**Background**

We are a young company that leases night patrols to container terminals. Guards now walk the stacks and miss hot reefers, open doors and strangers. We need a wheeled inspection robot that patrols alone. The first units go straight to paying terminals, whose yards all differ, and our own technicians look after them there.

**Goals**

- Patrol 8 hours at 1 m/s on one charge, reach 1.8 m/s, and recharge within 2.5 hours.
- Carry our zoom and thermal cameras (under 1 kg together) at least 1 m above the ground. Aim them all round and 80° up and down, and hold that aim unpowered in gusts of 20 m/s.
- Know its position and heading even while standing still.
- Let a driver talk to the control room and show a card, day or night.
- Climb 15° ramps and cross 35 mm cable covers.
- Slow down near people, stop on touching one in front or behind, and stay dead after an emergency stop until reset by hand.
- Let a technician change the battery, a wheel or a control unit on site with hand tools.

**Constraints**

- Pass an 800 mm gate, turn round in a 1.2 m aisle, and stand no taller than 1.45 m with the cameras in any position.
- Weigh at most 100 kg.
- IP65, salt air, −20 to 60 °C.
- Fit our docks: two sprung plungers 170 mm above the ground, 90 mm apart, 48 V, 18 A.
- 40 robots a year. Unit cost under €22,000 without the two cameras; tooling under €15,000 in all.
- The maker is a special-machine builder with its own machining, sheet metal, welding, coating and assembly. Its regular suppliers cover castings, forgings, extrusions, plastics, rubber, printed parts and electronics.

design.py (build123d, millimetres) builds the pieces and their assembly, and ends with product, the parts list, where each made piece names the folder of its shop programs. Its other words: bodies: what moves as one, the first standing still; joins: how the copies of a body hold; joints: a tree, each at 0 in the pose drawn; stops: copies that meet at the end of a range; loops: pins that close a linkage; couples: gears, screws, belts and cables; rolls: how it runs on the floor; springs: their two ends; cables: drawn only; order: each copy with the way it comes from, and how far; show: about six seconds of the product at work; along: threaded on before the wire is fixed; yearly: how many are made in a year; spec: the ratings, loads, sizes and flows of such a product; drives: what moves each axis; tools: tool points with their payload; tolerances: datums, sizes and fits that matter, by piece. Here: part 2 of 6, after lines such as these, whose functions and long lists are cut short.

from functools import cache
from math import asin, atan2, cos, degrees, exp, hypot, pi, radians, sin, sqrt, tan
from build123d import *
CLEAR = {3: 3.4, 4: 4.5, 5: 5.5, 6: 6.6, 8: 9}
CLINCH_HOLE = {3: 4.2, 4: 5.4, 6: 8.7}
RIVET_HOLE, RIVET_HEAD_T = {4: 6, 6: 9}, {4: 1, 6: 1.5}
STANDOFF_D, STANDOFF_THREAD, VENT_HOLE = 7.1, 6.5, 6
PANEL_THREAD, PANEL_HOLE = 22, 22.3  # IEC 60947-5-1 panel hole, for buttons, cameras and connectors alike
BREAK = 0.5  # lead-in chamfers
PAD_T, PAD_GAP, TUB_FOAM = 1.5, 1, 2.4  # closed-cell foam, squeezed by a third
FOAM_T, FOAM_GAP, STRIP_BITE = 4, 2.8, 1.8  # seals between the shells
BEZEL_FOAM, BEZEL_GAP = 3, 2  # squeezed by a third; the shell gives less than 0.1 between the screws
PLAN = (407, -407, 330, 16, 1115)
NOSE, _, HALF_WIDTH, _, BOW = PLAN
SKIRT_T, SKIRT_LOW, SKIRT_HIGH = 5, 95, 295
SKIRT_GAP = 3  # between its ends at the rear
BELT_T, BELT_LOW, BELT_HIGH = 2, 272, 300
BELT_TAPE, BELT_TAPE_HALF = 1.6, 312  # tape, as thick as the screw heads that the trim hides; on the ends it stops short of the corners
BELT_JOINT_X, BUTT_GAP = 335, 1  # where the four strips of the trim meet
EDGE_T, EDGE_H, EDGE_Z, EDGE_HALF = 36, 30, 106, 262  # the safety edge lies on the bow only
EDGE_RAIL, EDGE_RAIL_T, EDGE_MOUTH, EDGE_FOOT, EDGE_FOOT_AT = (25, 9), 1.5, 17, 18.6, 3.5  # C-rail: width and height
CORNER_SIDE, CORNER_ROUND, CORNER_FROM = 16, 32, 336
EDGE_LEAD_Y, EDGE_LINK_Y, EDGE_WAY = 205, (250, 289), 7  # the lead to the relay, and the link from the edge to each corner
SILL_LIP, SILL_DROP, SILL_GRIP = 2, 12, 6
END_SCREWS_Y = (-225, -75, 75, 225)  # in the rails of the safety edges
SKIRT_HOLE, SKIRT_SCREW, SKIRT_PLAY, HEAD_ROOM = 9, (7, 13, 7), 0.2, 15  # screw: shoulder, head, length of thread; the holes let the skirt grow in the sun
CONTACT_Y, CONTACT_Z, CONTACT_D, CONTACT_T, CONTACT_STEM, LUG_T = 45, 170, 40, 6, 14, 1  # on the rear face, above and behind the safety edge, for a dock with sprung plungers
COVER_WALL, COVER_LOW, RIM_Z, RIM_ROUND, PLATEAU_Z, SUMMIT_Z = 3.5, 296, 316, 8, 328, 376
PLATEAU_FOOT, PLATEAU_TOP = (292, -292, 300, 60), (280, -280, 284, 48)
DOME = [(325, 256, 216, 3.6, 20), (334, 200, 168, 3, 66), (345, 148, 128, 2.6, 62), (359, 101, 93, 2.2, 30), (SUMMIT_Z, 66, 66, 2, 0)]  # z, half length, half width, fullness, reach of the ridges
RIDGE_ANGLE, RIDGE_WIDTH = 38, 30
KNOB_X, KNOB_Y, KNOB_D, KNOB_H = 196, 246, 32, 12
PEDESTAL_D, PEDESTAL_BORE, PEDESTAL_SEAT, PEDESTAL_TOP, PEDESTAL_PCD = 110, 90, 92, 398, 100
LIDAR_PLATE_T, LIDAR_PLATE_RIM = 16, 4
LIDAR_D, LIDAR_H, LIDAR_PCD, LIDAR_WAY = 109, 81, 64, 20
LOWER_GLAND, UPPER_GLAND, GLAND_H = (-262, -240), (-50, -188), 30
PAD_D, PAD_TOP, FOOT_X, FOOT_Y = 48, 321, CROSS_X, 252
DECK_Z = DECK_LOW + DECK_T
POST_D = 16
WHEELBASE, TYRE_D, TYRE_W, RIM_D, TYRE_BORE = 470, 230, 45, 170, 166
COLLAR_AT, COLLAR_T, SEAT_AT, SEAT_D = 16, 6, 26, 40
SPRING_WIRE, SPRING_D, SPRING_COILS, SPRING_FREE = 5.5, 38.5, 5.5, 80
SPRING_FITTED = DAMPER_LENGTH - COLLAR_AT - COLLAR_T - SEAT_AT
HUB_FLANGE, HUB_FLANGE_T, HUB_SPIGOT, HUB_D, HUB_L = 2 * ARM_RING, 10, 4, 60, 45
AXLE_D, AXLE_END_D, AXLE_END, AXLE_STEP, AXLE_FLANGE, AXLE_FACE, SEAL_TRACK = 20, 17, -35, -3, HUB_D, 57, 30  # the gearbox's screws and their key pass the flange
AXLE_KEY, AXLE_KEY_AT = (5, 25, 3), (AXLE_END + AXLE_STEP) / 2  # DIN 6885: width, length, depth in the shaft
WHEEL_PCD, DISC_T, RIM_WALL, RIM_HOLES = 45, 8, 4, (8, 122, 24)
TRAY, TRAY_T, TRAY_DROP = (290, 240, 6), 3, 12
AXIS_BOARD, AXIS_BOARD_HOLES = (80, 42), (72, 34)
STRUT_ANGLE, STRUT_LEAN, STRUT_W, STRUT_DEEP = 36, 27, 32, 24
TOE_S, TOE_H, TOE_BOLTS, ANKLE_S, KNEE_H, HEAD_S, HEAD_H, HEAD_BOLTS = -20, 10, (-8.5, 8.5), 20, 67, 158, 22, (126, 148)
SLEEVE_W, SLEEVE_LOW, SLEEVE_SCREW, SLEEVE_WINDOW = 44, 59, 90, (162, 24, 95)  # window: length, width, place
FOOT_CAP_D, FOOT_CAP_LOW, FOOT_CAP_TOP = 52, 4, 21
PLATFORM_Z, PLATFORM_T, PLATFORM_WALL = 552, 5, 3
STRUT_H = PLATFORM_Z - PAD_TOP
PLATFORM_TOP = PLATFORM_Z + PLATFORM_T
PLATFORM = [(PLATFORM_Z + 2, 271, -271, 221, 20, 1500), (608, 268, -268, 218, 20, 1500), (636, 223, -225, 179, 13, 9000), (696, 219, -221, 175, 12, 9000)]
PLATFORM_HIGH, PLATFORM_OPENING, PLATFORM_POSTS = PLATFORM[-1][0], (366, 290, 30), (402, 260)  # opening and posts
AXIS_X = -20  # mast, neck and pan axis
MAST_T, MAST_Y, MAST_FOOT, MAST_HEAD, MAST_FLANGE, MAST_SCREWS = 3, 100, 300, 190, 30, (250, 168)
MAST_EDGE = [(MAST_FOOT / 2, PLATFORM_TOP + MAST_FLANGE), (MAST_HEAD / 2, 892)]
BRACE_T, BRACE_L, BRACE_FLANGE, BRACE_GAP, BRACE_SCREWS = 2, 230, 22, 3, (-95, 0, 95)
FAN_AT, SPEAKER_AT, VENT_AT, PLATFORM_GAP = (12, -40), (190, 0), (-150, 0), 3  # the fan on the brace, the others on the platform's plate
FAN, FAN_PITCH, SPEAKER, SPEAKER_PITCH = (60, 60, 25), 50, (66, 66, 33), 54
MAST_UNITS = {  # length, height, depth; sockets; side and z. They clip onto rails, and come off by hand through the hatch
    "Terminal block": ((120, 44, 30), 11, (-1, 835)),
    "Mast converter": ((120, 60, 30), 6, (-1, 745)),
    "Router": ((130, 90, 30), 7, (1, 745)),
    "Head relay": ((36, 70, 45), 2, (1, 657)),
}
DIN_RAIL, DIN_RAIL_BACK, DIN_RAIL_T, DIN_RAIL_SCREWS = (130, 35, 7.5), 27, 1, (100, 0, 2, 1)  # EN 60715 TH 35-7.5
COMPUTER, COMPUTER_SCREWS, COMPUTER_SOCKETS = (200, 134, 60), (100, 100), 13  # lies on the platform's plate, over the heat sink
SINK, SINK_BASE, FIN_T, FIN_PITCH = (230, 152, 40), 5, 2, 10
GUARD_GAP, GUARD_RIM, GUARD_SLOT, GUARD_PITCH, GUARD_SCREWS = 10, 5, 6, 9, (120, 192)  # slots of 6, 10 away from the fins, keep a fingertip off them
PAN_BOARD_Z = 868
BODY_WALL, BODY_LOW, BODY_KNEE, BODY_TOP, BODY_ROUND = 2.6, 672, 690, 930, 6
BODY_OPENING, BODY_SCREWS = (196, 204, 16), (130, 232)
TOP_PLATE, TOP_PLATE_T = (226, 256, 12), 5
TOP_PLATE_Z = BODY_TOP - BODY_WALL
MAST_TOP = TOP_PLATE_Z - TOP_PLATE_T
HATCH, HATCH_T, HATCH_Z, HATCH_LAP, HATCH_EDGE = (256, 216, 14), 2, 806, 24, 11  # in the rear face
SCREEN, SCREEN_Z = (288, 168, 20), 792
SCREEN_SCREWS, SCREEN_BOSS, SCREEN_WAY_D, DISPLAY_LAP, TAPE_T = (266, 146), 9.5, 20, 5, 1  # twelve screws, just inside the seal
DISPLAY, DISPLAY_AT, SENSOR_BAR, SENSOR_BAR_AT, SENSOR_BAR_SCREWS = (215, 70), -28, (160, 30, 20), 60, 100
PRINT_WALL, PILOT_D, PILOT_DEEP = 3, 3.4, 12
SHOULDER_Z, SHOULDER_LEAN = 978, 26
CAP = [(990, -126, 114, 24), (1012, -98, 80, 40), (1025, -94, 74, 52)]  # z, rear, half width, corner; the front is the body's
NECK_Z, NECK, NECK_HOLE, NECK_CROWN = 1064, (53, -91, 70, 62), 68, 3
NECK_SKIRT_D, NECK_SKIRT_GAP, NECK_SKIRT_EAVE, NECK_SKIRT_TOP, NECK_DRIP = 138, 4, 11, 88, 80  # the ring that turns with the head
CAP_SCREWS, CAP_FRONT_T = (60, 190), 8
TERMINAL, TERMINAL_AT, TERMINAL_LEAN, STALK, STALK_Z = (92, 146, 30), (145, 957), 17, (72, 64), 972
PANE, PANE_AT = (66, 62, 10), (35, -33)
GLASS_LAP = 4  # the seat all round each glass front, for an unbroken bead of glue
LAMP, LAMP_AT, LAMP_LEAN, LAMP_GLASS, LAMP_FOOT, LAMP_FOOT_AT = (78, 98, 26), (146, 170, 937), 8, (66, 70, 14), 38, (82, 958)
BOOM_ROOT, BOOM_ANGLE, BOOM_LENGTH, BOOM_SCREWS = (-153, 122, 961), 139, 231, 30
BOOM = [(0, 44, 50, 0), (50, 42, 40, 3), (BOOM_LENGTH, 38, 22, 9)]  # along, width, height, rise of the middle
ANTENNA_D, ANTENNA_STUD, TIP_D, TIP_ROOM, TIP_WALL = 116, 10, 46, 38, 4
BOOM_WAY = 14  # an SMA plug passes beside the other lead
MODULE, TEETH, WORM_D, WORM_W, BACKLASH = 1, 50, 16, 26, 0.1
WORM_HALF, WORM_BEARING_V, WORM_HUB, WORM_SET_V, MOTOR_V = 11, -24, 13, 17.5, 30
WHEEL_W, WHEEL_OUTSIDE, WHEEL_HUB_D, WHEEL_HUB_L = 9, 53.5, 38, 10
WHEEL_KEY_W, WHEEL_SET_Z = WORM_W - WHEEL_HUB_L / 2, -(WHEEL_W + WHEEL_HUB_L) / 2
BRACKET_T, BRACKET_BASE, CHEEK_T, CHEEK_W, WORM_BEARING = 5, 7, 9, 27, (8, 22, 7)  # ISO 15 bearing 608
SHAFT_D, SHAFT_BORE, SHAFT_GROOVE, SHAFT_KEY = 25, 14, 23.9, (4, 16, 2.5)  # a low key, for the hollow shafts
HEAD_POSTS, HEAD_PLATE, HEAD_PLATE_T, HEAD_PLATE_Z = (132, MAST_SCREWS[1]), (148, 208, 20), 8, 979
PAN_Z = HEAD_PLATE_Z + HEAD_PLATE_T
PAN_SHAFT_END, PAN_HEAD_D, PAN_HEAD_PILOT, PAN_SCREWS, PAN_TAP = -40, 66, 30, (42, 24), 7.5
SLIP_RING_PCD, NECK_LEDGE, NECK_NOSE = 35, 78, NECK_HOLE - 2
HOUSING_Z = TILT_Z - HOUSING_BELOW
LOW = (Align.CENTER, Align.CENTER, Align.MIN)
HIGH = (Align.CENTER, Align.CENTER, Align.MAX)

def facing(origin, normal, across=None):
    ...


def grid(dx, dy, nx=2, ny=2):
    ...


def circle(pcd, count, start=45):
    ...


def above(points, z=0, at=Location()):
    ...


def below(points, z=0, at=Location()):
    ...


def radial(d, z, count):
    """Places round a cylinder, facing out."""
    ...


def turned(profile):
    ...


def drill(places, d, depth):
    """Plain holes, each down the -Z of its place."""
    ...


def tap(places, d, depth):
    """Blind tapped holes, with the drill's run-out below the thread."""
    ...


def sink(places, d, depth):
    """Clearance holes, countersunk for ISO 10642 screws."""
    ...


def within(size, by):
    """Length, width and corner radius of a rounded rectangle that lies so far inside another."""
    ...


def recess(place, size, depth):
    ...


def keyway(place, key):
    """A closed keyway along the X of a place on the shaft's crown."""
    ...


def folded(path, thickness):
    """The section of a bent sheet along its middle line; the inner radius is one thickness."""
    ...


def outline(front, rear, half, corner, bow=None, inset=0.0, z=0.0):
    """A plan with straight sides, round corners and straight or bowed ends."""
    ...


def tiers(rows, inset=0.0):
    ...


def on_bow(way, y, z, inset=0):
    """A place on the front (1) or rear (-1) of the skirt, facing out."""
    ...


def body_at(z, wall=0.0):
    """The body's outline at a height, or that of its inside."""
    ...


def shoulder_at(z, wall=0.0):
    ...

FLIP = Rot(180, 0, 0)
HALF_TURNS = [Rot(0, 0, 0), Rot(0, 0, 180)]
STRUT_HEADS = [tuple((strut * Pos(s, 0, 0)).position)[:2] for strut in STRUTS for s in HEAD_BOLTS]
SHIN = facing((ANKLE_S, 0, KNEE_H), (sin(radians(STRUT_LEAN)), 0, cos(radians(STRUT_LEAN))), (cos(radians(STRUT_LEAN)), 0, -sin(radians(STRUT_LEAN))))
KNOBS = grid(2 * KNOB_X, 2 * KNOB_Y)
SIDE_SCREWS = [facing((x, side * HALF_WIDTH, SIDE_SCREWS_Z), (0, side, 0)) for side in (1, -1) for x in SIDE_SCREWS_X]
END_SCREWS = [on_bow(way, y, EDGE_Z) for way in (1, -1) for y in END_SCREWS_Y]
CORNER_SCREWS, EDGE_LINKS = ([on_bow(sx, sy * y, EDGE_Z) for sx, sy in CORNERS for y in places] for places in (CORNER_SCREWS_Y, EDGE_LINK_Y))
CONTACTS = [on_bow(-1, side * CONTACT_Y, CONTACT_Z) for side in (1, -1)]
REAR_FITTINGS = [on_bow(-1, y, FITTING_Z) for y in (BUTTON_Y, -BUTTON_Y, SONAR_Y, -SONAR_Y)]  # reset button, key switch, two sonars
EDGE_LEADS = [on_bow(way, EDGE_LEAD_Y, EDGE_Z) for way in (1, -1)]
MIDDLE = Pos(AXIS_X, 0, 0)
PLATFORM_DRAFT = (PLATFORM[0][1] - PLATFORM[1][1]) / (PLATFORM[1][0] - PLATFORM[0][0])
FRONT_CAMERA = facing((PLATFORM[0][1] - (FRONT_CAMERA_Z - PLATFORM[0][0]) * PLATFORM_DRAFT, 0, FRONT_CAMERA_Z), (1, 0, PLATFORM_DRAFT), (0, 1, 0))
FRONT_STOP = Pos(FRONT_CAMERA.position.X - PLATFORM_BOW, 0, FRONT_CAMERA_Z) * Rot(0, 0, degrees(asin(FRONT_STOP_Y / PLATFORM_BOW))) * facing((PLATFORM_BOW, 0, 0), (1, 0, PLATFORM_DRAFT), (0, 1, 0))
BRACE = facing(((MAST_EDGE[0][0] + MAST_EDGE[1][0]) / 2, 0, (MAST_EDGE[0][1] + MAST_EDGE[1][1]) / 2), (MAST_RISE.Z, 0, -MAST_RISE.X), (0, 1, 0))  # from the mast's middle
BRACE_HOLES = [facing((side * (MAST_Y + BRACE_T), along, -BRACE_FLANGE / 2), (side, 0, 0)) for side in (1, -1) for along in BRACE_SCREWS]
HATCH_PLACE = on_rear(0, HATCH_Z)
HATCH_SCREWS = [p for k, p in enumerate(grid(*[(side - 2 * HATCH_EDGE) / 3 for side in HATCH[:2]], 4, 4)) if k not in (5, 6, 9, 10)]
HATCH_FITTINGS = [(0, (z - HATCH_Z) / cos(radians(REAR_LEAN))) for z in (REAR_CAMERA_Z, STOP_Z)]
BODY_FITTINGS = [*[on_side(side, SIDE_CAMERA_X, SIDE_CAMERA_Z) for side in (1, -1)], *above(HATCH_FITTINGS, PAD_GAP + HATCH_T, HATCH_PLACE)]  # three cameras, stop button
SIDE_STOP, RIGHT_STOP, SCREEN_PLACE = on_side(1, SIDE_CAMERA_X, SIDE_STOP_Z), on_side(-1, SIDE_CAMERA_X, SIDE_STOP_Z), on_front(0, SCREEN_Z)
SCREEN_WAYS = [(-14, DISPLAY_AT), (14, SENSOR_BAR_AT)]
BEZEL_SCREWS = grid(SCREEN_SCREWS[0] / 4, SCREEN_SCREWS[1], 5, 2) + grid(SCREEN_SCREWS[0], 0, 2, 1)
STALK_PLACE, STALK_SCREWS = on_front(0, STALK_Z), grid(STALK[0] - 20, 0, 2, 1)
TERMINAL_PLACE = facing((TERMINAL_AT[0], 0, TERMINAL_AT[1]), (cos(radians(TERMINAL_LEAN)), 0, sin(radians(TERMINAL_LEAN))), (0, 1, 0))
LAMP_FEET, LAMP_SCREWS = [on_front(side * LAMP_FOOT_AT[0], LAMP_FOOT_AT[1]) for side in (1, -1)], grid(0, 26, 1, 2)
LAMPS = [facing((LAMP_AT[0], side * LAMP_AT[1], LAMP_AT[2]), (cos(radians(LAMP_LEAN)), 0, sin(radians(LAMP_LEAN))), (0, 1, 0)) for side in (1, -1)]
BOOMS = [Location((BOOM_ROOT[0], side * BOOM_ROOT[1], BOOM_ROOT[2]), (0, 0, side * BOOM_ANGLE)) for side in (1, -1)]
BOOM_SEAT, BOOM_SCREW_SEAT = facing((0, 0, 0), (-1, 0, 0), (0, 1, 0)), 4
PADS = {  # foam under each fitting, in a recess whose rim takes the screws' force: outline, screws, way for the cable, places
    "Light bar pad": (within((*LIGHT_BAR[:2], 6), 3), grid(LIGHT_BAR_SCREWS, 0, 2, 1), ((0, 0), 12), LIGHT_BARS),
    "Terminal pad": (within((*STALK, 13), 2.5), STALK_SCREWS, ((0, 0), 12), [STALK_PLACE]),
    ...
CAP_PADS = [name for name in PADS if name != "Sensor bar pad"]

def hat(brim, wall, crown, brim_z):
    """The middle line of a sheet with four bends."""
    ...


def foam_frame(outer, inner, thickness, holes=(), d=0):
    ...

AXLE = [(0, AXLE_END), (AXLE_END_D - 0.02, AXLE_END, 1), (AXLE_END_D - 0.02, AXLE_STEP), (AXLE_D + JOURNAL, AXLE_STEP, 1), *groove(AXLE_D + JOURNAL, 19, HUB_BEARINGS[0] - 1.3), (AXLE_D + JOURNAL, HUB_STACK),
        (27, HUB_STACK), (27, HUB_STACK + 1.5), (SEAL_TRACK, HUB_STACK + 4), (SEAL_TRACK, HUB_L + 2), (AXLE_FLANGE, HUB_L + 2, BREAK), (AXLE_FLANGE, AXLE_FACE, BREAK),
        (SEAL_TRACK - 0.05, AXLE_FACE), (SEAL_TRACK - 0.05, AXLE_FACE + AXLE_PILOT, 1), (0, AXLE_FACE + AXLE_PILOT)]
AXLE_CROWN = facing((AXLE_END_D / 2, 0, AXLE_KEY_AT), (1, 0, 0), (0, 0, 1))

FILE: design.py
def make_stub_axle():
    with BuildPart() as axle:
        add(turned(AXLE))
        drill(above(circle(WHEEL_PCD, 6, 0), AXLE_FACE), 8, AXLE_FACE - HUB_L - 2)  # M8
        keyway(AXLE_CROWN, AXLE_KEY)
    return axle.part


RIM_BACK = DISC_T - TYRE_W
RIM = [(SEAL_TRACK, 0), (RIM_D - 2 * RIM_WALL, 0), (RIM_D - 2 * RIM_WALL, RIM_BACK - 3, 1), (RIM_D + 6, RIM_BACK - 3, BREAK), (RIM_D + 6, RIM_BACK), (RIM_D, RIM_BACK), (RIM_D, DISC_T, 1.5), (SEAL_TRACK, DISC_T, BREAK)]


def make_rim():
    with BuildPart() as rim:
        add(turned(RIM))
        drill(above(circle(WHEEL_PCD, 6, 0), DISC_T), CLEAR[8], DISC_T)
        drill(above(circle(RIM_HOLES[1], RIM_HOLES[0], 30), DISC_T), RIM_HOLES[2], DISC_T)
    return rim.part


COLLAR_THREAD = 24
COLLAR = [(COLLAR_THREAD, 0), (SEAT_D, 0, 1), (SEAT_D, COLLAR_T, BREAK), (26.5, COLLAR_T), (26.5, COLLAR_T + 4), (COLLAR_THREAD, COLLAR_T + 4)]
COLLAR_SET, *COLLAR_GRIPS = radial(SEAT_D, COLLAR_T / 2, 4)


def make_spring_collar():
    """Runs on the damper's M24 x 1.5 thread and sets the ride height; a hook spanner turns it, a set screw locks it."""
    with BuildPart() as collar:
        add(turned(COLLAR))
        drill([COLLAR_SET], 3, SEAT_D / 2 - 10)  # M3
        drill(COLLAR_GRIPS, 3, 4)
    return collar.part


def make_road_spring():
    with BuildPart() as spring:
        Cylinder(SPRING_D / 2, SPRING_FITTED, align=LOW)
        Cylinder(SPRING_D / 2 - SPRING_WIRE, SPRING_FITTED, align=LOW, mode=Mode.SUBTRACT)
    return spring.part


# ------------------------------------------------------------------------------------------------ outside of the base
def band(inset, thickness, low, high):
    """A strip round the base's plan."""
    with BuildPart(mode=Mode.PRIVATE) as strip:
        with BuildSketch(Plane.XY.offset(low)):
            add(outline(*PLAN, inset=inset))
            add(outline(*PLAN, inset=inset + thickness), mode=Mode.SUBTRACT)
        extrude(amount=high - low)
    return strip.part


def round_the_bow(section, half, z):
    """A section, with x out of the skirt and y up, carried round the front from -half to half."""
    start, span = on_bow(1, -half, z), 2 * degrees(asin(half / BOW))
    with BuildPart(mode=Mode.PRIVATE) as bar:
        with BuildSketch(Plane(start.position, x_dir=Plane(start).z_dir, z_dir=Plane(start).y_dir)):
            add(section)
        revolve(axis=Axis((NOSE - BOW, 0, 0), (0, 0, 1)), revolution_arc=span)
    return bar.part


def make_skirt():
    """Open at the rear, so that it springs over the frame; its screws go in from outside."""
    with BuildPart() as skirt:
        add(band(0, SKIRT_T, SKIRT_LOW, SKIRT_HIGH))
        with Locations((-NOSE, 0, SKIRT_LOW)):
            Box(4 * SKIRT_T, SKIRT_GAP, SKIRT_HIGH - SKIRT_LOW, align=LOW, mode=Mode.SUBTRACT)
        drill(SIDE_SCREWS + END_SCREWS, SKIRT_HOLE, 2 * SKIRT_T)
        drill(CONTACTS + REAR_FITTINGS, PANEL_HOLE, 2 * SKIRT_T)
        drill(EDGE_LEADS + EDGE_LINKS, EDGE_WAY, 2 * SKIRT_T)
        drill(CORNER_SCREWS, CLEAR[4], 2 * SKIRT_T)
    return skirt.part


BELT_INSET, SIDE_TRIM_L = -BELT_TAPE - BELT_T, 2 * (BELT_JOINT_X - BUTT_GAP)


def make_belt_trim():
    """Laps the joint between skirt and top cover at one end, and is laid on square; its tails, round the corners, carry no tape."""
    with BuildPart() as belt:
        add(band(BELT_INSET, BELT_T, BELT_LOW, BELT_HIGH))
        split(bisect_by=Plane.YZ.offset(BELT_JOINT_X))
    return belt.part


def make_side_trim():
    """Lies flat. Hides the skirt's side screws, and pulls off by hand to uncover them."""
    with BuildPart() as strip:
        Box(SIDE_TRIM_L, BELT_HIGH - BELT_LOW, BELT_T, align=LOW)
    return strip.part


EDGE_RAIL_HALF = [(0, EDGE_RAIL[0] / 2), (EDGE_RAIL[1], EDGE_RAIL[0] / 2), (EDGE_RAIL[1], EDGE_MOUTH / 2), (EDGE_RAIL[1] - EDGE_RAIL_T, EDGE_MOUTH / 2),
                  (EDGE_RAIL[1] - EDGE_RAIL_T, EDGE_RAIL[0] / 2 - EDGE_RAIL_T), (EDGE_RAIL_T, EDGE_RAIL[0] / 2 - EDGE_RAIL_T)]
EDGE_RAIL_SECTION = EDGE_RAIL_HALF + [(x, -y) for x, y in EDGE_RAIL_HALF[::-1]]
EDGE_RAIL_SCREWS, EDGE_RAIL_WAYS = ([on_bow(1, y, EDGE_Z, -EDGE_RAIL_T) for y in places] for places in (END_SCREWS_Y, (EDGE_LEAD_Y, -EDGE_LEAD_Y, EDGE_LINK_Y[0], -EDGE_LINK_Y[0])))


def make_edge_rail():
    """The safety edge's own C-rail, rolled to the bow; the skirt's end screws hold it."""
    with BuildSketch() as section:
        Polygon(*EDGE_RAIL_SECTION[::-1], align=None)
    with BuildPart() as rail:
        add(round_the_bow(section.sketch, EDGE_HALF, EDGE_Z))
        drill(EDGE_RAIL_SCREWS, SKIRT_HOLE, 2 * EDGE_RAIL_T)
        drill(EDGE_RAIL_WAYS, EDGE_WAY, 2 * EDGE_RAIL_T)
    return rail.part


SILL_HALF = SKIRT_T / 2 + SILL_LIP
SILL = [(-SILL_HALF, SILL_GRIP), (-SILL_HALF, 2 - SILL_DROP), (2 - SILL_HALF, -SILL_DROP), (SILL_HALF - 2, -SILL_DROP), (SILL_HALF, 2 - SILL_DROP), (SILL_HALF, SILL_GRIP),
        (SKIRT_T / 2, SILL_GRIP), (SKIRT_T / 2, 0), (-SKIRT_T / 2, 0), (-SKIRT_T / 2, SILL_GRIP)]


def make_sill():
    with BuildPart() as sill:
        with BuildSketch(Plane.YZ):
            Polygon(*SILL, align=None)
        extrude(amount=CORNER_FROM - BUTT_GAP, both=True)
    return sill.part


CONTACT = [(0, -CONTACT_STEM), (PANEL_THREAD, -CONTACT_STEM, 1), (PANEL_THREAD, 0), (CONTACT_D, 0), (CONTACT_D, CONTACT_T, 2), (0, CONTACT_T)]  # M22 x 1.5 stem
CONTACT_END, CONTACT_TAP = Pos(0, 0, -CONTACT_STEM) * FLIP, 10


def make_charging_contact():
    """A nut holds it in the skirt; the lug is screwed to the stem's end, metal on metal."""
    with BuildPart() as contact:
        add(turned(CONTACT))
        tap([CONTACT_END], 6, CONTACT_TAP)
    return contact.part


def dome_section(z, length, width, fullness, ridge):
    points = []
    for k in range(72):
        a = radians(5 * k)
        r = (abs(cos(a) / length) ** fullness + abs(sin(a) / width) ** fullness) ** (-1 / fullness)
        aside = (r + ridge) * sin(atan2(abs(sin(a)), abs(cos(a))) - radians(RIDGE_ANGLE))
        r += ridge * exp(-((aside / (RIDGE_WIDTH + ridge / 3)) ** 2))
        points.append((r * cos(a), r * sin(a), z))
    return Wire([Edge.make_spline(points, periodic=True, parameters=list(range(73)))])


@cache
def cover_form(wall=0.0, past=0.0):
    """The top cover as a solid; with wall, the room inside it, which runs past the rim."""
    low, draft = COVER_LOW - past, tan(radians(3))
    slope = wall * 0.4  # where the plateau's flank lies, 0.4 of a wall further in and a wall lower
    with BuildPart(mode=Mode.PRIVATE) as form:
        loft([outline(*PLAN, inset=wall + 0.6 + draft * (z - COVER_LOW), z=z) for z in (low, RIM_Z - wall)], ruled=True)
        fillet(form.edges().group_by(Axis.Z)[-1], RIM_ROUND - wall)
        loft([outline(*PLATEAU_FOOT, inset=slope - 3, z=RIM_Z - 2 - wall), outline(*PLATEAU_TOP, inset=slope, z=PLATEAU_Z - wall)], ruled=True)
        fillet(form.edges().group_by(Axis.Z)[-1], RIM_ROUND - wall)
        add(Solid.make_loft([dome_section(z - wall, length - slope * k / 5, width - slope * k / 5, *rest) for k, (z, length, width, *rest) in enumerate(DOME)]))
    return form.part


def make_top_cover():
    with BuildPart() as cover:
        add(cover_form())
        add(cover_form(COVER_WALL, 1), mode=Mode.SUBTRACT)
        drill([Pos(0, 0, SUMMIT_Z)], PEDESTAL_D + 1.5, 20)
        drill(above(grid(2 * FOOT_X, 2 * FOOT_Y), RIM_Z), PAD_D + 4, COVER_WALL)
        drill(above(KNOBS, PLATEAU_Z), 13, COVER_WALL)  # room for the sheet to grow in the sun
        drill(above([LOWER_GLAND], PLATEAU_Z), PANEL_HOLE, COVER_WALL)
    return cover.part


KNOB_SEAT = 3.5
KNOB = [(CLEAR[6], -COVER_WALL), (10, -COVER_WALL), (10, 0), (KNOB_D, 0, BREAK), (KNOB_D, KNOB_H, 3), (11, KNOB_H), (11, KNOB_SEAT), (CLEAR[6], KNOB_SEAT)]


def make_cover_button():
    """Its spigot seats on the post, so that the screw doesn't crush the cover."""
    with BuildPart() as button:
        add(turned(KNOB))
    return button.part


def post_profile(length):
    return [(0, 0), (POST_D, 0, BREAK), (POST_D, length, BREAK), (0, length)]


def post(length, deep):
    """A pillar with M6 in both ends."""
    with BuildPart() as pillar:
        add(turned(post_profile(length)))
        if deep:
            tap([Pos(0, 0, length), FLIP], 6, deep)
        else:
            drill([Pos(0, 0, length)], 6, length)
    return pillar.part


COVER_POST, PLATFORM_POST, HEAD_POST = PLATEAU_Z - COVER_WALL - DECK_Z, PLATFORM_HIGH - PLATFORM_WALL - PLATFORM_TOP, HEAD_PLATE_Z - TOP_PLATE_Z


def make_cover_post():
    return post(COVER_POST, 0)


def make_platform_post():
    return post(PLATFORM_POST, 15)


def make_head_post():
    return post(HEAD_POST, 15)


PEDESTAL_H, LIDAR_SPIGOT = PEDESTAL_TOP - LIDAR_PLATE_RIM - DECK_Z, LIDAR_PLATE_T - LIDAR_PLATE_RIM
PEDESTAL = [(PEDESTAL_BORE, 0, BREAK), (PEDESTAL_D, 0, BREAK), (PEDESTAL_D, PEDESTAL_H, BREAK), (PEDESTAL_SEAT, PEDESTAL_H, BREAK), (PEDESTAL_SEAT, PEDESTAL_H - LIDAR_SPIGOT - 1), (PEDESTAL_BORE, PEDESTAL_H - LIDAR_SPIGOT - 1)]
PEDESTAL_SCREWS, LIDAR_PLATE_SCREWS = radial(PEDESTAL_D - 0.4, PEDESTAL_H - LIDAR_SPIGOT / 2, 4), radial(PEDESTAL_SEAT - 0.1, -LIDAR_SPIGOT / 2, 4)
PEDESTAL_DRAIN = radial(PEDESTAL_D, 3, 2)[1]
LIDAR_PLATE = [(LIDAR_WAY, -LIDAR_SPIGOT, BREAK), (PEDESTAL_SEAT - 0.1, -LIDAR_SPIGOT, BREAK), (PEDESTAL_SEAT - 0.1, 0), (PEDESTAL_D, 0, BREAK), (PEDESTAL_D, LIDAR_PLATE_RIM, 1), (LIDAR_WAY, LIDAR_PLATE_RIM, BREAK)]


def make_lidar_pedestal():
    with BuildPart() as pedestal:
        add(turned(PEDESTAL))
        tap(below(circle(PEDESTAL_PCD, 4)), 5, 11)
        sink(PEDESTAL_SCREWS, 4, 11)
        drill([PEDESTAL_DRAIN], 4, 11)  # the tub is sealed at the grommet below
    return pedestal.part


def make_lidar_plate():
    """Lifts out with the lidar once four screws at the side are undone."""
    with BuildPart() as plate:
        add(turned(LIDAR_PLATE))
        drill(above(circle(LIDAR_PCD, 4), LIDAR_PLATE_RIM), CLEAR[5], LIDAR_PLATE_T)
        tap(LIDAR_PLATE_SCREWS, 4, 9)
    return plate.part


# ------------------------------------------------------------------------------------------------ waist
SLEEVE_SCREWS = [SHIN * facing((STRUT_DEEP / 2, side * SLEEVE_W / 2, SLEEVE_SCREW), (0, side, 0)) for side in (1, -1)]


def make_strut():
    lean, inner = tan(radians(STRUT_LEAN)), ANKLE_S + STRUT_DEEP
    crook = KNEE_H - STRUT_DEEP * tan(radians(STRUT_LEAN / 2))
    under = STRUT_H - HEAD_H
    with BuildPart() as strut:
        with BuildSketch(Plane.XZ) as side:
            Polygon((TOE_S, 0), (inner, 0), (inner, crook), (inner + (under - crook) * lean, under), (HEAD_S, under), (HEAD_S, STRUT_H), (ANKLE_S + (STRUT_H - KNEE_H) * lean, STRUT_H),
                    (ANKLE_S, KNEE_H), (ANKLE_S, TOE_H), (TOE_S, TOE_H), align=None)
            for height, s, radius in ((crook, inner, 30), (KNEE_H, ANKLE_S, 30 + STRUT_DEEP), (under, inner, 9), (TOE_H, ANKLE_S, 4.5), (0, inner, 18)):
                fillet(side.vertices().sort_by_distance((s + (height == under) * (under - crook) * lean, height))[0], radius)
        extrude(amount=STRUT_W / 2, both=True)
        drill(above([(s, 0) for s in TOE_BOLTS], TOE_H), CLEAR[8], TOE_H)
        tap(above([(s, 0) for s in HEAD_BOLTS], STRUT_H), 8, 14)
        tap([at * Pos(0, 0, (STRUT_W - SLEEVE_W) / 2) for at in SLEEVE_SCREWS], 4, 9)
    return strut.part


def make_strut_cover():
    """A bowed channel, open toward the middle of the robot, with a long window on the strut."""
    with BuildPart() as cover:
        for along, belly in ((-30, 5), (85, 10), (205, 5)):
            with BuildSketch(Plane(SHIN).offset(along)) as section:
                with Locations((-belly, 0)):
                    Rectangle(belly + STRUT_DEEP + 4, SLEEVE_W, align=(Align.MIN, Align.CENTER))
                fillet(section.vertices().group_by(Axis.X)[0], 10)
        loft()
        with Locations(SHIN * Pos(-0.3, 0, 85)):
            Box(2 * STRUT_DEEP, STRUT_W + 0.2, 300, align=(Align.MIN, Align.CENTER, Align.CENTER), mode=Mode.SUBTRACT)
        with BuildSketch(Plane(SHIN * facing((0, 0, SLEEVE_WINDOW[2]), (-1, 0, 0), (0, 0, 1)))):
            RectangleRounded(*SLEEVE_WINDOW[:2], 8)
        extrude(amount=12, mode=Mode.SUBTRACT)
        split(bisect_by=Plane.XY.offset(SLEEVE_LOW), keep=Keep.TOP)
        split(bisect_by=Plane.XY.offset(STRUT_H - 2), keep=Keep.BOTTOM)
        sink(SLEEVE_SCREWS, 4, 8)
    return cover.part


def make_foot_cap():
    """Sits on the heads of the foot's two bolts; its tongue runs up the ankle, where the strut's cover holds it down."""
    with BuildPart() as cap:
        with Locations((0, 0, FOOT_CAP_LOW)):
            Cylinder(FOOT_CAP_D / 2, FOOT_CAP_TOP - FOOT_CAP_LOW, align=LOW)
        fillet(cap.edges().group_by(Axis.Z)[-1], 6)
        with Locations((ANKLE_S - 4.5, 0, TOE_H + 6)):
            Box(8, STRUT_W - 14, SLEEVE_LOW - TOE_H - 6.1, align=LOW)
        with BuildSketch(Plane.XZ) as room:
            Polygon((TOE_S - 0.4, 0), (FOOT_CAP_D, 0), (FOOT_CAP_D, KNEE_H), (ANKLE_S - 0.5, KNEE_H), (ANKLE_S - 0.5, TOE_H + 0.4), (TOE_S - 0.4, TOE_H + 0.4), align=None)
            fillet(room.vertices().sort_by_distance((ANKLE_S, TOE_H))[0], 4.5)
        extrude(amount=STRUT_W / 2 + 0.4, both=True, mode=Mode.SUBTRACT)
        drill(above([(s, 0) for s in TOE_BOLTS], TOE_H + 8), 13.5, 9)
    return cap.part


# ------------------------------------------------------------------------------------------------ platform and mast
FAN_SCREWS, SPEAKER_SCREWS = ([(at[0] + x, at[1] + y) for x, y in grid(pitch, pitch)] for at, pitch in ((FAN_AT, FAN_PITCH), (SPEAKER_AT, SPEAKER_PITCH)))


def make_platform_plate():
    with BuildPart() as plate:
        with BuildSketch():
            add(outline(*PLATFORM[0][1:], inset=PLATFORM_WALL + PLATFORM_GAP))
            with Locations(SPEAKER_AT), GridLocations(10, 0, 4, 1):
                SlotOverall(38, 5, rotation=90, mode=Mode.SUBTRACT)
        extrude(amount=PLATFORM_T)
        drill(above(STRUT_HEADS, PLATFORM_T), CLEAR[8], PLATFORM_T)
        drill(above(grid(*MAST_SCREWS), PLATFORM_T, MIDDLE) + above(grid(*PLATFORM_POSTS), PLATFORM_T), CLEAR[6], PLATFORM_T)
        drill(above(SPEAKER_SCREWS, PLATFORM_T) + above(grid(*COMPUTER_SCREWS), PLATFORM_T, MIDDLE), CLEAR[4], PLATFORM_T)
        drill(above([VENT_AT], PLATFORM_T), VENT_HOLE, PLATFORM_T)
        drill(above(grid(*GUARD_SCREWS), PLATFORM_T, MIDDLE), STANDOFF_D, PLATFORM_T)
        drill(above([UPPER_GLAND], PLATFORM_T), PANEL_HOLE, PLATFORM_T)
    return plate.part


@cache
def platform_form(wall=0.0, past=0.0):
    """The platform's cover as a solid; with wall, the room inside it."""
    rim, eave, root, top = PLATFORM
    flare = (past + 1) * PLATFORM_DRAFT - PLATFORM_DRAFT
    sunk = wall * 0.6  # the slope between eave and neck lies a wall lower
    with BuildPart(mode=Mode.PRIVATE) as form:
        rows = [(rim[0] - past, rim[1] + flare, rim[2] - flare, rim[3] + flare, rim[4] + flare, rim[5] + flare), (eave[0] - sunk, *eave[1:]), (root[0] - sunk, *root[1:]), (top[0] - wall, *top[1:])]
        add(tiers(rows, wall))
        fillet(form.edges().group_by(Axis.Z)[-1], 7 - wall)
        fillet(form.edges().filter_by(lambda e: e.bounding_box().size.Z < 0.01 and abs(e.center().Z - rows[1][0]) < 0.01), 10 - wall)
    return form.part


def make_platform_cover():
    with BuildPart() as cover:
        add(platform_form())
        add(platform_form(PLATFORM_WALL, 1), mode=Mode.SUBTRACT)
        with BuildSketch(Plane.XY.offset(PLATFORM_HIGH)):
            RectangleRounded(*PLATFORM_OPENING)
        extrude(amount=-2 * PLATFORM_WALL, mode=Mode.SUBTRACT)
        drill(above(grid(*PLATFORM_POSTS), PLATFORM_HIGH), 7.5, PLATFORM_WALL)
        drill([FRONT_CAMERA, FRONT_STOP], PANEL_HOLE, 2 * PLATFORM_WALL)
    return cover.part


def make_fin_guard():
    """A slotted basket round the heat sink's fins, drawn in the sink's frame; its feet stand on blind standoffs in the platform's plate."""
    room, floor, foot = within((*SINK[:2], 0), -GUARD_GAP), SINK[2] + GUARD_GAP, TRAY_DROP - PLATFORM_T
    with BuildPart() as guard:
        with BuildSketch(Plane.XY.offset(GUARD_RIM)):
            RectangleRounded(*within(room, -PRINT_WALL))
        extrude(amount=floor + PRINT_WALL - GUARD_RIM)
        with BuildSketch(Plane.XY.offset(floor)), GridLocations(60, GUARD_PITCH, 4, 17):
            SlotOverall(56, GUARD_SLOT)
        extrude(amount=PRINT_WALL, mode=Mode.SUBTRACT)
        with Locations(*above(grid(*GUARD_SCREWS), foot)):
            Box(14, 20, PRINT_WALL, align=LOW)
        recess(Pos(0, 0, floor), room, floor)
        with Locations(*above(grid(0, GUARD_PITCH, 1, 17), 12)):
            Box(2 * SINK[0], GUARD_SLOT, floor - 16, align=LOW, mode=Mode.SUBTRACT)
        with Locations(*above(grid(GUARD_PITCH, 0, 25, 1), 12)):
            Box(GUARD_SLOT, 2 * SINK[0], floor - 16, align=LOW, mode=Mode.SUBTRACT)
        drill(above(grid(*GUARD_SCREWS), foot + PRINT_WALL), CLEAR[4], PRINT_WALL)
    return guard.part


def on_mast(side, z):
    """A place on the inner face of the left (1) or right (-1) mast side."""
    return facing((AXIS_X, side * (MAST_Y - MAST_T), z), (0, -side, 0), (side, 0, 0))


MAST_FOLD = [(MAST_Y - inset, z) for z, insets in ((PLATFORM_TOP + MAST_T / 2, (MAST_FLANGE, MAST_T / 2)), (MAST_TOP - MAST_T / 2, (MAST_T / 2, MAST_FLANGE))) for inset in insets]


def make_mast_side():  # drawn as the left one, with the holes of both
    with BuildPart() as mast:
        with BuildSketch(Plane.YZ):
            add(folded(MAST_FOLD, MAST_T))
        extrude(amount=MAST_FOOT / 2, both=True)
        with BuildSketch(Plane.XZ):
            half = [(MAST_FOOT / 2, PLATFORM_TOP), *MAST_EDGE, (MAST_HEAD / 2, MAST_TOP)]
            Polygon(*half, *[(-x, z) for x, z in half[::-1]], align=None)
        extrude(amount=MAST_Y, both=True, mode=Mode.INTERSECT)
        drill(above([p for p in grid(*MAST_SCREWS) if p[1] > 0], PLATFORM_TOP + MAST_T), CLINCH_HOLE[6], MAST_T)
        drill(above([p for p in grid(*HEAD_POSTS) if p[1] > 0], MAST_TOP), CLEAR[6], MAST_T)
        for z in sorted({z for *_, (_, z) in MAST_UNITS.values()}):
            drill(above(grid(*DIN_RAIL_SCREWS), 0, MIDDLE.inverse() * on_mast(1, z)), CLINCH_HOLE[4], MAST_T)
        drill(above(grid(*AXIS_BOARD_HOLES), 0, MIDDLE.inverse() * on_mast(1, PAN_BOARD_Z)), CLINCH_HOLE[3], MAST_T)
        drill([turn * BRACE * hole for turn, holes in zip(HALF_TURNS, (BRACE_HOLES[:3], BRACE_HOLES[3:])) for hole in holes], CLINCH_HOLE[4], BRACE_T + MAST_T)
    return mast.part


BRACE_FOLD = hat(0, MAST_Y + BRACE_T / 2, BRACE_GAP + BRACE_T / 2, -BRACE_FLANGE)[1:-1]


def make_mast_brace():
    """Ties the two sides together against racking, and carries the fan."""
    with BuildPart() as brace:
        with BuildSketch(Plane.XZ):
            add(folded(BRACE_FOLD, BRACE_T))
        extrude(amount=BRACE_L / 2, both=True)
        drill(BRACE_HOLES, CLEAR[4], BRACE_T)
        drill(above([FAN_AT], BRACE_GAP + BRACE_T), FAN[0] - 3, BRACE_T)
        drill(above(FAN_SCREWS, BRACE_GAP + BRACE_T), CLINCH_HOLE[4], BRACE_T)
    return brace.part


TOP_PLATE_WAY, TOP_PLATE_WAYS = (28, 110), grid(160, 0, 2, 1)


def make_top_plate():
    with BuildPart() as plate:
        with BuildSketch():
            RectangleRounded(*TOP_PLATE)
            with Locations(*TOP_PLATE_WAYS):
                SlotOverall(TOP_PLATE_WAY[1], TOP_PLATE_WAY[0], rotation=90, mode=Mode.SUBTRACT)
        extrude(amount=-TOP_PLATE_T)
        drill(above(grid(*HEAD_POSTS)), CLEAR[6], TOP_PLATE_T)
        drill(above(grid(*BODY_SCREWS)), 5, TOP_PLATE_T)  # M5
        drill([Pos()], 23, TOP_PLATE_T)
        drill(above(circle(SLIP_RING_PCD, 3, 0)), 3, TOP_PLATE_T)  # M3
    return plate.part


# ------------------------------------------------------------------------------------------------ body
@cache
def body_form(wall=0.0, past=0.0):
    """The body shell as a solid; with wall, the room inside it."""
    low, knee, top = BODY_LOW - past, BODY_KNEE - wall * 0.2, BODY_TOP - wall
    with BuildPart(mode=Mode.PRIVATE) as form:
        hem = outline(*body_at(knee, wall), inset=(low - knee) * tan(radians(3)), z=low)
        loft([hem, outline(*body_at(knee, wall), z=knee), outline(*body_at(top, wall), z=top)], ruled=True)
        fillet(form.edges().group_by(Axis.Z)[-1], BODY_ROUND - wall)
    return form.part


HATCH_OPENING = (*within(HATCH, HATCH_LAP)[:2], 8)


def make_body_shell():
    with BuildPart() as shell:
        add(body_form())
        add(body_form(BODY_WALL, 1), mode=Mode.SUBTRACT)
        with BuildSketch(Plane(MIDDLE).offset(BODY_TOP)):
            RectangleRounded(*BODY_OPENING)
        extrude(amount=-2 * BODY_WALL, mode=Mode.SUBTRACT)
        drill(above(grid(*BODY_SCREWS), BODY_TOP, MIDDLE), 6.5, BODY_WALL)
        drill([*BODY_FITTINGS[:2], SIDE_STOP, RIGHT_STOP], PANEL_HOLE, 2 * BODY_WALL)
        recess(HATCH_PLACE, HATCH_OPENING, 2 * BODY_WALL)
        drill(above(HATCH_SCREWS, 0, HATCH_PLACE), RIVET_HOLE[4], 2 * BODY_WALL)
        drill(above(BEZEL_SCREWS, 0, SCREEN_PLACE), CLEAR[4], 2 * BODY_WALL)
        drill(above(SCREEN_WAYS, 0, SCREEN_PLACE), SCREEN_WAY_D, 2 * BODY_WALL)
    return shell.part


def make_hatch():
    """Opens onto the computer, the router, the fuses of the terminal block and the pan board."""
    with BuildPart() as hatch:
        with BuildSketch():
            RectangleRounded(*HATCH)
        extrude(amount=HATCH_T)
        drill(above(HATCH_SCREWS, HATCH_T), CLEAR[5], HATCH_T)  # the shell grows more than the hatch
        drill(above(HATCH_FITTINGS, HATCH_T), PANEL_HOLE, HATCH_T)
    return hatch.part


def make_hatch_seal():
    return foam_frame(within(HATCH_OPENING, -7.5), HATCH_OPENING, PAD_T)


BEZEL, BEZEL_RIM, DISPLAY_FRAME = (*SCREEN[:2], 8), 6, (DISPLAY[0] + 2 * DISPLAY_LAP, DISPLAY[1] + 2 * DISPLAY_LAP, 3)


def make_bezel_seal():
    return foam_frame(BEZEL, within(BEZEL, BEZEL_RIM), BEZEL_FOAM)


def make_display_tape():
    return foam_frame(DISPLAY_FRAME, (DISPLAY[0] + 1, DISPLAY[1] + 1, 0.5), TAPE_T)


def pad(name):
    size, screws, (way, d), _ = PADS[name]
    with BuildPart() as foam:
        with BuildSketch():
            RectangleRounded(*within(size, 0.3))
        extrude(amount=PAD_T / 2, both=True)
        drill(above(screws, PAD_T), CLEAR[4], 2 * PAD_T)
        drill(above([way], PAD_T), d, 2 * PAD_T)
    return foam.part


def make_light_bar_pad():
    return pad("Light bar pad")


def make_terminal_pad():
    return pad("Terminal pad")


def make_lamp_pad():
    return pad("Lamp pad")


def make_boom_pad():
    return pad("Boom pad")


def make_sensor_bar_pad():
    return pad("Sensor bar pad")


def make_screen_bezel():
    length, height, depth = SCREEN
    with BuildPart() as bezel:
        with BuildSketch(Plane.XY.offset(BEZEL_GAP)):
            RectangleRounded(*BEZEL)
        extrude(amount=depth - BEZEL_GAP)
        chamfer(bezel.edges().group_by(Axis.Z)[-1], 2)
        recess(Pos(0, 0, depth - PRINT_WALL), within(BEZEL, PRINT_WALL), depth - 2 * PRINT_WALL - BEZEL_GAP)
        recess(Pos(0, 0, depth - PRINT_WALL), within(BEZEL, BEZEL_RIM + 2), depth)
        with Locations(*BEZEL_SCREWS):  # the bosses seat on the shell, and set the seal's squeeze
            Cylinder(SCREEN_BOSS / 2, depth - PRINT_WALL, align=LOW)
        recess(Pos(0, SENSOR_BAR_AT, depth), PADS["Sensor bar pad"][0], PAD_GAP)
        with Locations((0, DISPLAY_AT, depth)):
            Box(*DISPLAY, PRINT_WALL, align=HIGH, mode=Mode.SUBTRACT)
        drill(below(BEZEL_SCREWS), PILOT_D, PILOT_DEEP)
        drill(above(grid(SENSOR_BAR_SCREWS, 0, 2, 1), depth, Pos(0, SENSOR_BAR_AT)), CLEAR[4], PRINT_WALL)
        drill([Pos(SCREEN_WAYS[1][0], SENSOR_BAR_AT, depth)], 14, PRINT_WALL)
    return bezel.part

def cap_form(wall=0.0):
    """The cap as a solid, from the body's top over the shoulders and the roof to the neck; with wall, the room inside it."""
    low = BODY_TOP + 0.5 - bool(wall)
    rows = [(low, *shoulder_at(low, wall)), (SHOULDER_Z - wall / 4, *shoulder_at(SHOULDER_Z - wall / 4, wall))]
    for z, rear, half, corner in CAP:
        z -= wall / 2
        rows.append((z, body_at(z, wall)[0], rear + wall, half - wall, corner - wall))
    return tiers([*rows, (NECK_Z - wall, NECK[0] - wall, NECK[1] + wall, NECK[2] - wall, NECK[3] - wall)])


CAP_SCREW_SEAT = 5


def make_cap():
    with BuildPart() as cap:
        add(cap_form())
        with BuildSketch(*[Plane(boom * BOOM_SEAT) for boom in BOOMS]):
            RectangleRounded(*BOOM[0][1:3], 8)
        extrude(amount=60)  # roots of the booms
        with Locations(MIDDLE * Pos(0, 0, NECK_Z)):
            Cone(NECK_SKIRT_D / 2 - PRINT_WALL, NECK_HOLE / 2 + 1, NECK_CROWN, align=LOW)  # sheds outward what blows in under the neck's skirt
        add(cap_form(PRINT_WALL), mode=Mode.SUBTRACT)
        with BuildPart(mode=Mode.PRIVATE) as bosses:
            with Locations(STALK_PLACE):  # behind the lamps and the terminal
                Box(2 * (LAMP_FOOT_AT[0] + LAMP_FOOT), STALK[1] + 12, CAP_FRONT_T, align=HIGH)
            with Locations(*above(grid(*CAP_SCREWS), PAN_Z, MIDDLE)):
                Cylinder(8, 30, align=LOW)
            add(cap_form(PRINT_WALL / 2), mode=Mode.INTERSECT)
        add(bosses.part)
        drill([MIDDLE * Pos(0, 0, NECK_Z + NECK_CROWN)], NECK_HOLE, NECK_CROWN + PRINT_WALL)
        drill(below(grid(*CAP_SCREWS), PAN_Z, MIDDLE), CLEAR[5], CAP_SCREW_SEAT)
        drill(below(grid(*CAP_SCREWS), PAN_Z + CAP_SCREW_SEAT, MIDDLE), 10, 30)
        for size, screws, (_, way), places in map(PADS.get, CAP_PADS):
            for place in places:
                recess(place, size, PAD_GAP)
                drill(above(screws, 0, place), CLEAR[4], CAP_FRONT_T + 1)
                drill([place], way, CAP_FRONT_T + 1)
        for boom in BOOMS:
            drill(below(grid(0, BOOM_SCREWS, 1, 2), BOOM_SCREW_SEAT, boom * BOOM_SEAT), 10, 40)
            drill([boom * BOOM_SEAT * FLIP], BOOM_WAY, BOOM_SCREW_SEAT + 40)
    return cap.part


def foam_ring(outer, inner):
    with BuildPart() as seal:
        with BuildSketch():
            add(outer)
            add(inner, mode=Mode.SUBTRACT)
        extrude(amount=FOAM_T)
    return seal.part


def make_cap_seal():
    return foam_ring(*[outline(*shoulder_at(BODY_TOP + FOAM_T, PRINT_WALL - 2), inset=inset) for inset in (0, 10)])


def make_neck_seal():
    return foam_ring(*[Face(Wire.make_circle(d / 2)) for d in (NECK_LEDGE, NECK_NOSE + 0.5)])


def make_neck_skirt():
    """Bonded under the tilt housing, round the pan shaft's flange; z = 0 is its top. Its rim and drip ring hang below the pan seal, and clear of the cap."""
    low, bore = NECK_Z + NECK_SKIRT_GAP - HOUSING_Z, PAN_HEAD_D + 0.6
    eave, drip, wall = low + NECK_SKIRT_EAVE, low + NECK_CROWN * 2 / 3, 2 * PRINT_WALL
    with BuildPart() as skirt:
        add(turned([(bore, 0), (NECK_SKIRT_TOP, 0), (NECK_SKIRT_D - 4, eave, 2), (NECK_SKIRT_D, low), (NECK_SKIRT_D - wall, low), (NECK_SKIRT_D - wall - 3, eave - PRINT_WALL + 0.5),
                    (NECK_DRIP + wall, -PRINT_WALL), (NECK_DRIP + wall, drip), (NECK_DRIP, drip), (NECK_DRIP, -PRINT_WALL), (bore, -PRINT_WALL, BREAK)]))
    return skirt.part


BOOM_TIP, TIP_H = Pos(BOOM_LENGTH, 0, BOOM[-1][3] + BOOM[-1][2] / 2 + 2), BOOM[-1][2] + 5


def make_boom():
    """The antenna's nut and leads lie in the hollow tip, which a plug closes from below."""
    with BuildPart() as boom:
        for along, width, height, rise in BOOM:
            with BuildSketch(Plane.YZ.offset(along)), Locations((0, rise)):
                RectangleRounded(width, height, 8)
        loft(ruled=True)
        with Locations(BOOM_TIP):
            Cylinder(TIP_D / 2, TIP_H, align=HIGH)
        for along, width, height, rise in ((18, 36, 39, 1), (50, 35, 33, 3), (BOOM_LENGTH - 28, 31, 17, 8)):
            with BuildSketch(Plane.YZ.offset(along)), Locations((0, rise)):
                RectangleRounded(width, height, 5)
        loft(ruled=True, mode=Mode.SUBTRACT)
        drill([BOOM_TIP], PANEL_HOLE, TIP_WALL)
        drill([BOOM_TIP * Pos(0, 0, -TIP_WALL)], TIP_ROOM, TIP_H)
        drill([BOOM_SEAT], BOOM_WAY, 20)
        drill([Pos(BOOM_LENGTH - 30, 0, BOOM[-1][3]) * BOOM_SEAT], BOOM_WAY, 30)
        drill(above(grid(0, BOOM_SCREWS, 1, 2), 0, BOOM_SEAT), PILOT_D, PILOT_DEEP)
    return boom.part


PANES = above([(0, y) for y in PANE_AT], TERMINAL[2] - PANE[2], TERMINAL_PLACE)


def pod_box(size, glass, glass_at):
    """A round-edged box on z = 0, hollow behind the seats of its glass fronts."""
    with BuildPart(mode=Mode.PRIVATE) as box:
        with BuildSketch():
            RectangleRounded(*size[:2], 9)
        extrude(amount=size[2])
        fillet(box.edges().group_by(Axis.Z)[-1], 3)
        with Locations(*above(glass_at, size[2])):
            Box(glass[0] + 1, glass[1] + 1, glass[2], align=HIGH, mode=Mode.SUBTRACT)
        with Locations(*above(glass_at, PRINT_WALL)):
            Box(glass[0] - 2 * GLASS_LAP, glass[1] - 2 * GLASS_LAP, size[2] - glass[2] - PRINT_WALL, align=LOW, mode=Mode.SUBTRACT)
    return box.part


def neck(*sections, mode=Mode.ADD):
    """A ruled loft through rounded rectangles, each given by its place, width and height."""
    faces = []
    for place, width, height in sections:
        with BuildSketch(Plane(place), mode=Mode.PRIVATE) as section:
            RectangleRounded(width, height, min(width, height) / 5)
        faces.append(section.sketch.face())
    loft(faces, ruled=True, mode=mode)


STALK_END = TERMINAL_PLACE * Pos(0, PANE_AT[0], 0)


def make_terminal_housing():
    with BuildPart() as housing:
        with Locations(TERMINAL_PLACE):
            add(pod_box(TERMINAL, PANE, [(0, y) for y in PANE_AT]))
        with Locations(TERMINAL_PLACE * Pos(0, sum(PANE_AT) / 2, PRINT_WALL)):  # the card reader's lead passes behind the two seats
            Box(PANE[0] - 2 * GLASS_LAP, PANE[1], TERMINAL[2] - PANE[2] - 2 * PRINT_WALL, align=LOW, mode=Mode.SUBTRACT)
        neck((STALK_PLACE, *STALK), (STALK_END, *STALK))
        neck((STALK_PLACE, STALK[0] - 34, STALK[1] - 12), (STALK_END * Pos(0, 0, PRINT_WALL + 1), STALK[0] - 34, STALK[1] - 14), mode=Mode.SUBTRACT)
        drill(below(STALK_SCREWS, 0, STALK_PLACE), PILOT_D, PILOT_DEEP)
    return housing.part


LAMP_ROOT, LAMP_KNEE = (-14, 14), 16


def lamp_housing(side):
    foot, lamp = (places[side < 0] for places in (LAMP_FEET, LAMPS))
    knee, root = foot * Pos(0, 0, LAMP_KNEE), lamp * Pos(side * LAMP_ROOT[0], LAMP_ROOT[1], 0)
    with BuildPart() as housing:
        with Locations(lamp):
            add(pod_box(LAMP, LAMP_GLASS, [(0, 0)]))
        neck((foot, LAMP_FOOT, LAMP_FOOT), (knee, LAMP_FOOT, LAMP_FOOT), (root, LAMP_FOOT + 8, LAMP_FOOT))
        neck((foot, 24, 13), (knee, 24, 13), (root, 28, 18), (root * Pos(0, 0, PRINT_WALL + 1), 28, 18), mode=Mode.SUBTRACT)
        drill(below(LAMP_SCREWS, 0, foot), PILOT_D, PILOT_DEEP)
    return housing.part


def make_left_lamp_housing():
    return lamp_housing(1)


def make_right_lamp_housing():
    with BuildPart() as housing:
        mirror(lamp_housing(1), about=Plane.XZ)
    return housing.part


# ------------------------------------------------------------------------------------------------ worm drives
LEAD, FLANK = pi * MODULE, radians(20)
WORM_TIP, WORM_ROOT = WORM_D + 2 * MODULE, WORM_D - 2.5 * MODULE
WORM_GAP = LEAD / 2 + BACKLASH / 2 - 2.5 * MODULE * tan(FLANK)  # width at the root
WORM_END, WORM_TOP, WORM_NECK = WORM_BEARING_V - WORM_BEARING[2] + 0.2, MOTOR_V - BRACKET_T - 2, 10
WORM = [(0, WORM_END), (WORM_BEARING[0], WORM_END, 0.3), (WORM_BEARING[0], WORM_BEARING_V), (WORM_NECK, WORM_BEARING_V), (WORM_NECK, -WORM_HALF, 1), (WORM_TIP, -WORM_HALF, 2), (WORM_TIP, WORM_HALF, 2),
        (WORM_HUB, WORM_HALF), (WORM_HUB, WORM_TOP, BREAK), (0, WORM_TOP)]
WORM_BORE, WORM_BORE_DEEP, WORM_PHASE = 5, 19, 0.75 * LEAD
WORM_SET = facing((0, WORM_HUB / 2, WORM_SET_V), (0, 1, 0))


def make_worm():
    """One start, right hand; its flanks are turned, case hardened and polished, and run in gear grease with PTFE."""
    outer = WORM_TIP / 2 + 0.2
    mouth = WORM_GAP / 2 + (outer - WORM_ROOT / 2) * tan(FLANK)
    with BuildPart(mode=Mode.PRIVATE) as turn:
        with BuildSketch(Plane.XZ):
            Polygon((WORM_ROOT / 2, WORM_GAP / 2), (WORM_ROOT / 2, -WORM_GAP / 2), (outer, -mouth), (outer, mouth), align=None)
        sweep(path=Edge.make_helix(LEAD, LEAD, WORM_D / 2), is_frenet=True)
    with BuildPart() as worm:
        add(turned(WORM))
        for k in range(-5, 4):
            with Locations((0, 0, WORM_PHASE + k * LEAD)):
                add(turn.part, mode=Mode.SUBTRACT)
        drill([Pos(0, 0, WORM_TOP)], WORM_BORE, WORM_BORE_DEEP)
        drill([WORM_SET], 3, WORM_HUB / 2)  # M3
        tap([Pos(0, 0, WORM_END) * FLIP], 4, 9)
    return worm.part


def keyed_bore(low, high):
    """Bore and keyway of a hub on a head shaft, for a DIN 6885 key of 4 x 4; the keyway lies toward +X."""
    drill([Pos(0, 0, high)], SHAFT_D + 0.03, high - low)
    with Locations((0, 0, low)):
        Box(KEYWAY_TO, SHAFT_KEY[0], high - low, align=(Align.MIN, Align.CENTER, Align.MIN), mode=Mode.SUBTRACT)


KEY_TOP = SHAFT_D / 2 - SHAFT_KEY[2] + SHAFT_KEY[0]
KEYWAY_TO = KEY_TOP + 0.3
WHEEL_LOW = -WHEEL_W / 2 - WHEEL_HUB_L
WHEEL_SET = facing((WHEEL_HUB_D / 2, 0, WHEEL_SET_Z), (1, 0, 0))
